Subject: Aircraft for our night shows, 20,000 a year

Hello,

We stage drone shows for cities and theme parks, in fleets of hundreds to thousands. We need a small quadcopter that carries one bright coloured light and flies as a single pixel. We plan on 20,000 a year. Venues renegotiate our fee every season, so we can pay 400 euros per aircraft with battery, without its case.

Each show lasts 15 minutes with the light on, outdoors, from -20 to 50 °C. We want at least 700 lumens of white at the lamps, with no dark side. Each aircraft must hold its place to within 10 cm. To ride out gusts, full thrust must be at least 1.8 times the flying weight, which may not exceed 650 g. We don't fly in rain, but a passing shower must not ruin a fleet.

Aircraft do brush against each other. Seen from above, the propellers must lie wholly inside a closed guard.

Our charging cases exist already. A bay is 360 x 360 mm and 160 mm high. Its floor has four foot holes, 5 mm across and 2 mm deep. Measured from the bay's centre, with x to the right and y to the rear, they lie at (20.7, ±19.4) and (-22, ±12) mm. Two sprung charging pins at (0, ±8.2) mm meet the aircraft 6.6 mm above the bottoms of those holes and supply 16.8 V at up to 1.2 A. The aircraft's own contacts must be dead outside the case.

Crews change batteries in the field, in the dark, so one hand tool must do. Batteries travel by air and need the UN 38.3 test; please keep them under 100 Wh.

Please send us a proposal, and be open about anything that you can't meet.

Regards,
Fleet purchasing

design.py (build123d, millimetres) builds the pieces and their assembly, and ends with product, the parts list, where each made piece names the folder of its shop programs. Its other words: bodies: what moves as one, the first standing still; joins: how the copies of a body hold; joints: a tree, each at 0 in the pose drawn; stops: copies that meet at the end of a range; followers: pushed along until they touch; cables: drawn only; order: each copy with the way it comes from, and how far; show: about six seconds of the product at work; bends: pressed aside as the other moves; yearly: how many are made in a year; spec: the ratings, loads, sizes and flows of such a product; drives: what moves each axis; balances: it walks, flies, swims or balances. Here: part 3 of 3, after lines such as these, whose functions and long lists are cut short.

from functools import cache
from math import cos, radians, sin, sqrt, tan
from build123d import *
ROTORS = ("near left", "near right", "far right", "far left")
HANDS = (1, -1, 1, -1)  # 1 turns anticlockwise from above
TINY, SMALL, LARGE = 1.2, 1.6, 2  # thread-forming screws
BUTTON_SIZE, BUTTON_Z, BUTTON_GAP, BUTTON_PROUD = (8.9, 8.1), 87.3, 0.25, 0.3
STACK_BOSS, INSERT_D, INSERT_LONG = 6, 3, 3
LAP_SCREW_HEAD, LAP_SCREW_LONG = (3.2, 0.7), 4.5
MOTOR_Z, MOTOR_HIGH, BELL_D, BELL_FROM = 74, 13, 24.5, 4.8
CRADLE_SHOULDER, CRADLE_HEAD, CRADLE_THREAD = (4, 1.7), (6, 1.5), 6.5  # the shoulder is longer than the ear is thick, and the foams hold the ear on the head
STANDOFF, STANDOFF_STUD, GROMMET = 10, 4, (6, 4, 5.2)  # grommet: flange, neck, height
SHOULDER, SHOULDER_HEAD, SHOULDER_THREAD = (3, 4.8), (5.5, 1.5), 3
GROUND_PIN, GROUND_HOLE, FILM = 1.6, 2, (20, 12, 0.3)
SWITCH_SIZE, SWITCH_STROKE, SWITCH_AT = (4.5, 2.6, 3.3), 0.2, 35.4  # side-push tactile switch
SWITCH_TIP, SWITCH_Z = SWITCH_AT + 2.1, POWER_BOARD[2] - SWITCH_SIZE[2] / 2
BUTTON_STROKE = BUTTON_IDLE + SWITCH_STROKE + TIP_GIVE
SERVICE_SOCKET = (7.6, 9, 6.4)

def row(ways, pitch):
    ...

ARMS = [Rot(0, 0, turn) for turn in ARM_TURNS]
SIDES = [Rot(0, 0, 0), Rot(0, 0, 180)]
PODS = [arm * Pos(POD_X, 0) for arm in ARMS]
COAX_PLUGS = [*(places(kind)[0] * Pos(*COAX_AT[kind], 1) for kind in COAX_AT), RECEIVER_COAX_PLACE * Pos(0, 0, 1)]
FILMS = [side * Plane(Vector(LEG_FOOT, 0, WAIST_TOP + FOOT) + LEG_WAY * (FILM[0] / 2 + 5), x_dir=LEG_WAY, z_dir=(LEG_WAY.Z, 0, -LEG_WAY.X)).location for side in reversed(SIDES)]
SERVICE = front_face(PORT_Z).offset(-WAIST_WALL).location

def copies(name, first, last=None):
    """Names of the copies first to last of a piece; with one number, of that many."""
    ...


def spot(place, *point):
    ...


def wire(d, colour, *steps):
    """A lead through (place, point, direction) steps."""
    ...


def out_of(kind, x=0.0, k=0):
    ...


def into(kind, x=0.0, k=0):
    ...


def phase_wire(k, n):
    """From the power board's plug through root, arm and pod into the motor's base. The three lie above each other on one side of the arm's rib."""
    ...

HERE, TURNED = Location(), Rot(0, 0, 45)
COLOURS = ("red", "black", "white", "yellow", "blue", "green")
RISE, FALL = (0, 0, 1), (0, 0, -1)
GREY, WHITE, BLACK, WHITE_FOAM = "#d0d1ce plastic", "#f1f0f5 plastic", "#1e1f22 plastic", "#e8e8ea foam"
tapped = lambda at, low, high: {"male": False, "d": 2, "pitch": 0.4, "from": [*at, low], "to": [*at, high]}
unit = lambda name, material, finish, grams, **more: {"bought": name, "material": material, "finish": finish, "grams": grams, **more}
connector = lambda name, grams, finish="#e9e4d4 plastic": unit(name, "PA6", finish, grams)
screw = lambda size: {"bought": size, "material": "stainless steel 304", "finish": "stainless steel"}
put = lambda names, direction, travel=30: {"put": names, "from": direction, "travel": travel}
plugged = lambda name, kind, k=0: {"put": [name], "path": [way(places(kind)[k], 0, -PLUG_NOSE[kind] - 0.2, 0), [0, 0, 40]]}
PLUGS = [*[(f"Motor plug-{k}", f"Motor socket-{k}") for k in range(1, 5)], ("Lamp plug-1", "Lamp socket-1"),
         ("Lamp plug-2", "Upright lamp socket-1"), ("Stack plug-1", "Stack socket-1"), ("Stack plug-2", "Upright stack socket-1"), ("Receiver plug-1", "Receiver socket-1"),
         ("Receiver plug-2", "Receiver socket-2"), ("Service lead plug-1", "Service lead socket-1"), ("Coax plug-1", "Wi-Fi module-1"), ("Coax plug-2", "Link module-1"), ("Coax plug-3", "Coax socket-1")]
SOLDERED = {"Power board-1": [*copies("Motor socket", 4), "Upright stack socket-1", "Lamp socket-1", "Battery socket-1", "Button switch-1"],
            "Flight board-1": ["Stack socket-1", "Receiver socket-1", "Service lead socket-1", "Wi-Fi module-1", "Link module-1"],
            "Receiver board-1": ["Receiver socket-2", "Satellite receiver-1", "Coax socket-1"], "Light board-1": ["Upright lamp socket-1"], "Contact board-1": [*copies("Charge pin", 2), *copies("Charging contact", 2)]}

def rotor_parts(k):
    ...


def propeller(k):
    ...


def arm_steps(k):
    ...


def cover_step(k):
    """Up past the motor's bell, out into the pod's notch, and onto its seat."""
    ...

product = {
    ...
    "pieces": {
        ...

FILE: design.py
        "Motor plug": connector("Pico-Lock 2.0 keyed plug, 4 ways, 6 A", 0.15),
        "Battery socket": unit("blade battery connector, upright board header, 10 ways at 2 mm, 7 A a blade, 28 A a pole", "brass", BLACK, 1.2),
        "Charge pin": unit("spring-loaded contact pin, through-hole, 2 A, free height 4.5, stroke 1.4, 0.6 N at 3.8", "brass", "gold", 0.05),
        "Lamp socket": connector("JST GH socket, 6 ways, side entry, 1 A a way", 0.25),
        "Upright lamp socket": connector("JST GH socket, 6 ways, top entry, 1 A a way", 0.25),
        "Lamp plug": connector("JST GH keyed plug, 6 ways", 0.12),
        "Stack socket": connector("JST SH socket, 12 ways, side entry", 0.25),
        "Upright stack socket": connector("JST SH socket, 12 ways, top entry", 0.25),
        "Stack plug": connector("JST SH keyed plug, 12 ways", 0.12),
        "Receiver socket": connector("JST SH socket, 6 ways, side entry", 0.14),
        "Receiver plug": connector("JST SH keyed plug, 6 ways", 0.07),
        "Service lead socket": connector("JST SH socket, 4 ways, side entry", 0.1),
        "Service lead plug": connector("JST SH keyed plug, 4 ways", 0.05),
        **{name: {"bought": "INSERT M2x3"} for name in ("Insert", "Base insert")},

        "Lamp insert": unit("headed heat-set insert M2 x 3, head 4.6 x 0.5", "brass", "brass", 0.14, threads=[tapped((0, 0), 0, -INSERT_LONG)]),
        "Standoff with thread lock": unit("male-female hexagon standoff M2 x 10 + 4, 4 across flats", "brass", "brass", 1.1,
                                          threads=[{**tapped((0, 0), 0, -STANDOFF_STUD), "male": True}, tapped((0, 0), STANDOFF, STANDOFF - STANDOFF_STUD - 1)]),
        "Damping grommet": unit("silicone damping grommet, bore 3, for a 4 mm hole", "silicone", "#2f6fc0 rubber", 0.1),
        "Motor screw with thread lock": screw("ISO4762 M2x4"),
        "Base screw with nylon patch": screw("ISO4762 M2x4"),
        "Propeller screw with thread lock": screw("ISO4762 M2x6"),
        "Damper screw with thread lock": unit("shoulder screw M2 x 3, shoulder 3 x 4.8, hexagon socket 1.5", "stainless steel 304", "stainless steel", 0.6,
                                              threads=[{**tapped((0, 0), 0, -SHOULDER_THREAD), "male": True}]),
        "Cradle screw": unit("shoulder screw M2 x 6.5 with nylon patch, shoulder 4 x 1.7, head 6, hexagon socket 1.5", "stainless steel 304", "stainless steel", 0.6,
                             threads=[{**tapped((0, 0), 0, -CRADLE_THREAD), "male": True}]),
        "Lap screw": unit("thread-forming screw for plastics 1.6 x 4.5, wafer head, cross recess, blunt end", "stainless steel 304", "stainless steel", 0.1,
                          threads=[{"male": True, "d": SMALL, "pitch": -0.6, "from": [0, 0, 0], "to": [0, 0, -LAP_SCREW_LONG]}]),
        "Strut screw": screw("TAPPING 1.2x3.5"),
        **{f"{name} screw": screw("TAPPING 1.6x5") for name in ("Cover", "Brace", "Dome", "Carrier", "Receiver", "Contact board")},
        **{f"{name} screw": screw("TAPPING 2x6") for name in ("Arm", "Guard")},
    },
    "bodies": {
        "frame": ["Centre frame-1"],
        **{f"{name} rotor": [*rotor_parts(k), propeller(k), *copies("Propeller screw with thread lock", 2 * k - 1, 2 * k)] for k, name in enumerate(ROTORS, 1)},
        "button": ["Button-1", "Button pad-1", "Button tip-1"],
        "switch plunger": ["Button switch plunger-1"],
    },
    "joins": [
        *[[name, "Centre frame-1", "press"] for name in copies("Insert", 4) + copies("Lamp insert", 4)],  # knurled and set hot
        *[[name, "Battery cradle-1", "press"] for name in copies("Base insert", 4)],
        *[[name, "Flight board-1", "press"] for name in copies("Damping grommet", 4)],  # buttoned into their holes
        *[[name, on, "solder"] for on, names in SOLDERED.items() for name in names],
        *[[name, on, "press"] for name, on in PLUGS],  # held by their latches or contact springs
        *[[name, "Antenna carrier-1", "glue"] for name in ("Ground plane-1", *copies("Film antenna", 2))],
        ["Patch antenna-1", "Ground plane-1", "glue"], ["Service socket-1", "Centre frame-1", "glue"],
        # Self-adhesive foams. The diffuser's gasket sticks on both faces, so the shade stays on while the battery is changed.
        # Gaskets and lapped seams shed rain, and every vent faces down. The body has no water rating: what gets in drains out under the arms and through the base, and the boards are varnished.
        *[[name, "Centre frame-1", "glue"] for name in (*copies("Battery pad", 4), "Diffuser gasket-1")], ["Button pad-1", "Button-1", "glue"], ["Button tip-1", "Button-1", "glue"],
        ["Dome gasket-1", "Dome-1", "glue"], ["Diffuser gasket-1", "Diffuser-1", "glue"], ["Base gasket-1", "Base-1", "glue"],
    ],
    "joints": [
        *[{"name": name, "type": "hinge", "on": "frame", "moves": f"{name} rotor", "at": spot(pod, 0, 0, MOTOR_Z - MOTOR_HIGH / 2), "axis": [0, 0, 1]} for name, pod in zip(ROTORS, PODS)],
        {"name": "button", "type": "slide", "on": "frame", "moves": "button", "at": [0, -SWITCH_TIP, BUTTON_Z], "axis": [0, 1, 0], "range": [0, BUTTON_STROKE]},
        {"name": "switch", "type": "slide", "on": "frame", "moves": "switch plunger", "at": [0, -SWITCH_TIP, SWITCH_Z], "axis": [0, 1, 0], "range": [0, SWITCH_STROKE]},
    ],
    "followers": [{"joint": "switch", "between": ["Button switch plunger-1", "Button tip-1"], "toward": -1}],
    "stops": [{"joint": "button", "at": BUTTON_STROKE, "between": ["Button-1", "Button stop-1"]}],
    "bends": [["Button pad-1", "Button stop-1"], ["Button pad-1", "Button switch-1"], ["Button tip-1", "Button switch plunger-1"]],
    "drives": [{"joint": name, "by": [f"Motor stator-{k}", f"Motor magnet ring-{k}"], "rated": 0.018, "peak": 0.026, "speed": 14500 * 6} for k, name in enumerate(ROTORS, 1)],
    # Rails. VBAT: the fused pack, 12 to 16.8 V, 25 A, straight onto four blades a pole of the power board; ground lies on both sides of plus, so that no field reaches the compasses.
    # VM: VBAT behind two MOSFETs and the shunt, 14 A at full thrust and light. 5V: buck converter on VM, 2 A. 3V3: a regulator on each board but the contact board, 0.6 A at most.
    # 10V: a regulator on VM for the gate drivers, 20 mA. VLED: a fused boost converter on VM, 1.3 A, which never lets it fall under 15 V; the longest string needs 13.8 V in the cold.
    # Charge: the case's 16.8 V, 1.2 A, by the contacts, two diodes, a 2 A fuse, and two spring pins on the pads in the pack's foot. No lead ties the base to the pack.
    # Each motor: a sensorless controller, a three-phase bootstrap driver and six 35 A N-channel MOSFETs on VM, by three 24 AWG wires and a 6 A plug; there is no brake or encoder.
    # The driver works until VM has sagged to 6.5 V and then holds every gate low, so a cold pack costs thrust and shorts no bridge.
    # It hovers at 10,600 rpm on 2.2 A, and gives 2.7 N at 14,500 rpm on 4 A and 11.3 V. The processor limits the duty to 11.3 V over VM, and the monitor's FAULT line cuts it back at 20 A.
    # Light: four AL8860 drivers on VLED, by the lamp harness. The white string gives the 800 lm alone at 670 mA, each colour takes 300 mA, and the processor holds their sum to 8.5 W.
    # Some 5 W of that are heat, which leaves by spreader and arm covers at 5 K/W in flight: the board runs at 50 C in air of 25 C, and stays under its sensor's limit of 80 C in air of 50 C.
    # While the motors stand, that limit is 48 C, so that the covers can be held in the hand.
    # Cooling air, 0.2 l/s: in by the base's slots, up between the cells, through the well's roof, under the power board and out through the arms, drawn by the propellers. The cells rise 13 to 17 K in a flight.
    # The pack reports its thermistor and its cells on SDA and SCL, by the two outer blades; the processor dims the light at 68 C and lands at 70 C.
    # Flight board (inertial sensors, barometer, radios): 5V by the stack harness. Receiver and compass: 5V by the receiver harness. Antennas: coaxial leads. Service socket: its own lead.
    # The three harnesses lie flat and uncrossed, so the first way of one plug goes to the last of the other, and the boards are laid out so.
    # Button: its own controller on the power board, with a 10k pull-up against damp, closes the MOSFETs, and opens them when it is held for 3 s, whatever the processor does.
    # A kill command, or a processor that its watchdog resets, lets the RUN line fall, which resets the four controllers and cuts their bridges.
    # The processor also refuses take-off with a cold pack, dims the light on the way home, and stops all rotors before the aircraft could fall outside the clear ground.
    "cables": [
        *[phase_wire(k, n) for k in range(4) for n in range(3)],
        *[wire(0.9, colour, out_of("Lamp socket", -x), (HERE, (x, 36, 90), FALL), (HERE, (x, 36, 86), FALL), into("Upright lamp socket", x)) for x, colour in zip(row(6, -1.25), COLOURS)],
        *[wire(0.7, colour, out_of("Upright stack socket", x), (TURNED, (x, 17, 100.1), (0, 1, 0)), (TURNED, (x, 25.7, 100.1), (0, 1, 0)), (TURNED, (x, 28.5, 102.9), RISE), into("Stack socket", -x))
          for x, colour in zip(row(12, 1), 2 * COLOURS)],
        *[wire(0.7, colour, out_of("Receiver socket", y), (TURNED, (29.7, y, 109.8), RISE), into("Receiver socket", -y, 1)) for y, colour in zip(row(6, 1), COLOURS)],
        wire(1.4, "black", out_of("Service lead socket"), (ARMS[1], (31.4, -3.5, 102), (0.15, -1, -0.6)), (ARMS[1], (31.5, -11.5, 97.6), (0, -1, -0.5)), (ARMS[1], (31.4, -16.3, 90), FALL),
             (HERE, (7.8, -29.2, 81), (-0.6, 0.6, -0.7)), (HERE, (3.4, -27, 77.2), (-1, -0.15, -0.4)), (SERVICE, (0, 0, -SERVICE_SOCKET[2]), RISE)),
        *[wire(0.8, "grey", (plug_at, (0, 0, 0.9), (0, 1, 0)), (side, (26.5, 13, 100), (1, 0, 0)), (side, (30.6, 9, 101.5), (0, -1, 0.3)), (film_at, (-6, -4, FILM[2] + 0.4), (0.3, 1, 0)))
          for plug_at, side, film_at in zip(COAX_PLUGS, reversed(SIDES), FILMS)],
        wire(0.8, "grey", (COAX_PLUGS[2], (0, 0, 0.9), (-1, 0, 0)), (TURNED, (-23, -2, 115.4), (-1, 0.3, 0)), (TURNED, (-28.2, 0, 120.6), RISE), (TURNED, (-23, 0, 125.8), (1, 0, 0)), (TURNED, (-20, 0, 125.8), (1, 0, 0))),
    ],
    "order": [
        {"put": ["Centre frame-1"]}, put(copies("Insert", 4), RISE), put(copies("Lamp insert", 4), FALL), put(["Service socket-1"], RISE),
        {"group": "key", "steps": [{"put": ["Button-1"]}, put(["Button pad-1"], [0, 1, 0], 10), put(["Button tip-1"], [0, 1, 0], 10)]}, {"put": ["@key"], "path": [[0, 2.4, 0], [0, 0, 30]]}, put(["Button stop-1"], RISE),
        *[step for k, name in enumerate(ROTORS, 1) for step in ({"group": f"{name} arm", "steps": arm_steps(k)}, put([f"@{name} arm"], RISE, 45))],
        put(copies("Arm screw", 8), RISE), put(["Side strut-1"], [1, 0, 0]), put(["Side strut-2"], [-1, 0, 0]), put(copies("Strut screw", 2), RISE),
        *map(cover_step, range(1, 5)), put(copies("Cover screw", 8), FALL), put(copies("Battery pad", 4), FALL),
        {"group": "light", "steps": [{"put": ["Light board-1"]}, put(["Upright lamp socket-1"], RISE)]},
        {"group": "cradle", "steps": [{"put": ["Battery cradle-1"]}, put(copies("Base insert", 4), FALL), put(["@light"], RISE), put(["Heat spreader-1"], RISE)]}, put(["@cradle"], FALL),
        put(copies("Cradle screw", 4), FALL, 60), put(["Lamp plug-2"], RISE, 40),
        {"group": "power", "steps": [{"put": ["Power board-1"]}, put(SOLDERED["Power board-1"][:-2], RISE), put(["Battery socket-1"], FALL), put(["Button switch-1", "Button switch plunger-1"], FALL)]}, put(["@power"], RISE),
        put(copies("Standoff with thread lock", 4), RISE), *[plugged(f"Motor plug-{k + 1}", "Motor socket", k) for k in range(4)],
        plugged("Lamp plug-1", "Lamp socket"), put(["Stack plug-2"], RISE),
        {"group": "flight", "steps": [{"put": ["Flight board-1"]}, put(SOLDERED["Flight board-1"][:3], RISE), put(SOLDERED["Flight board-1"][3:], FALL), put(copies("Damping grommet", 4), RISE), put(copies("Coax plug", 2), FALL)]},
        put(["@flight"], RISE), put(copies("Damper screw with thread lock", 4), RISE),
        plugged("Stack plug-1", "Stack socket"), plugged("Service lead plug-1", "Service lead socket"),
        {"group": "receiver", "steps": [{"put": ["Receiver board-1"]}, put(SOLDERED["Receiver board-1"], FALL), put(["Receiver plug-2"], [1, 1, 0], 10)]},
        {"group": "carrier", "steps": [{"put": ["Antenna carrier-1"]}, put(["@receiver"], FALL), put(copies("Receiver screw", 4), FALL), put(["Ground plane-1"], RISE), put(["Patch antenna-1"], RISE), put(["Coax plug-3"], FALL)]},
        put(["@carrier"], RISE, 40), put(copies("Carrier screw", 4), RISE, 45), put(["Receiver plug-1"], [1, 1, 0], 30), put(["Film antenna-1"], [-1, 0, 0]), put(["Film antenna-2"], [1, 0, 0]),
        {"group": "top", "steps": [{"put": ["Dome-1"]}, put(["Dome gasket-1"], FALL)]}, put(["@top"], RISE, 50), put(copies("Dome screw", 4), RISE, 45),
        {"group": "shade", "steps": [{"put": ["Diffuser-1"]}, put(["Diffuser gasket-1"], RISE)]}, put(["@shade"], FALL, 70), put(["Battery pack-1"], FALL, 85),
        {"group": "contacts", "steps": [{"put": ["Contact board-1"]}, put(copies("Charging contact", 2), FALL), put(copies("Charge pin", 2), RISE)]},
        {"group": "base", "steps": [{"put": ["Base-1"]}, put(["Base gasket-1"], RISE), put(["@contacts"], RISE), put(copies("Contact board screw", 2), RISE)]},
        put(["@base"], FALL), put(copies("Base screw with nylon patch", 4), FALL),
        {"group": "guard", "steps": [{"put": ["Guard quarter-3"]}, put(["Guard quarter-4"], FALL, 45), put(["Guard quarter-1"], FALL, 45), put(["Guard quarter-2"], [1, 0, 0]), put(copies("Lap screw", 4), FALL)]},
        put(["@guard"], RISE, 95), put(copies("Guard screw", 4), RISE), put(copies("Brace screw", 4), FALL),
        put([propeller(k) for k in range(1, 5)], FALL), put(copies("Propeller screw with thread lock", 8), FALL),
    ],
    "show": [
        {"move": {"button": BUTTON_STROKE}, "seconds": 0.3}, {"move": {"button": 0}, "seconds": 0.3}, {"light": True, "seconds": 0.6},
        {"move": {name: 720 * hand for name, hand in zip(ROTORS, HANDS)}, "seconds": 1.5},
        {"move": {name: 5040 * hand for name, hand in zip(ROTORS, HANDS)}, "seconds": 3.5, "steady": True},
    ],
    "spec": {"size": [320, 320, 140], "grams": 570, "volts": 14.4, "watts": 98, "run_hours": 0.25, "use": "outdoor", "celsius": [-20, 50], "rpm": 10600,
             "loads": [{"on": f"Arm-{k}", "newtons": 2.7, "way": [0, 0, 1], "at": spot(pod, 0, 0, MOTOR_Z)} for k, pod in enumerate(PODS, 1)]},
}
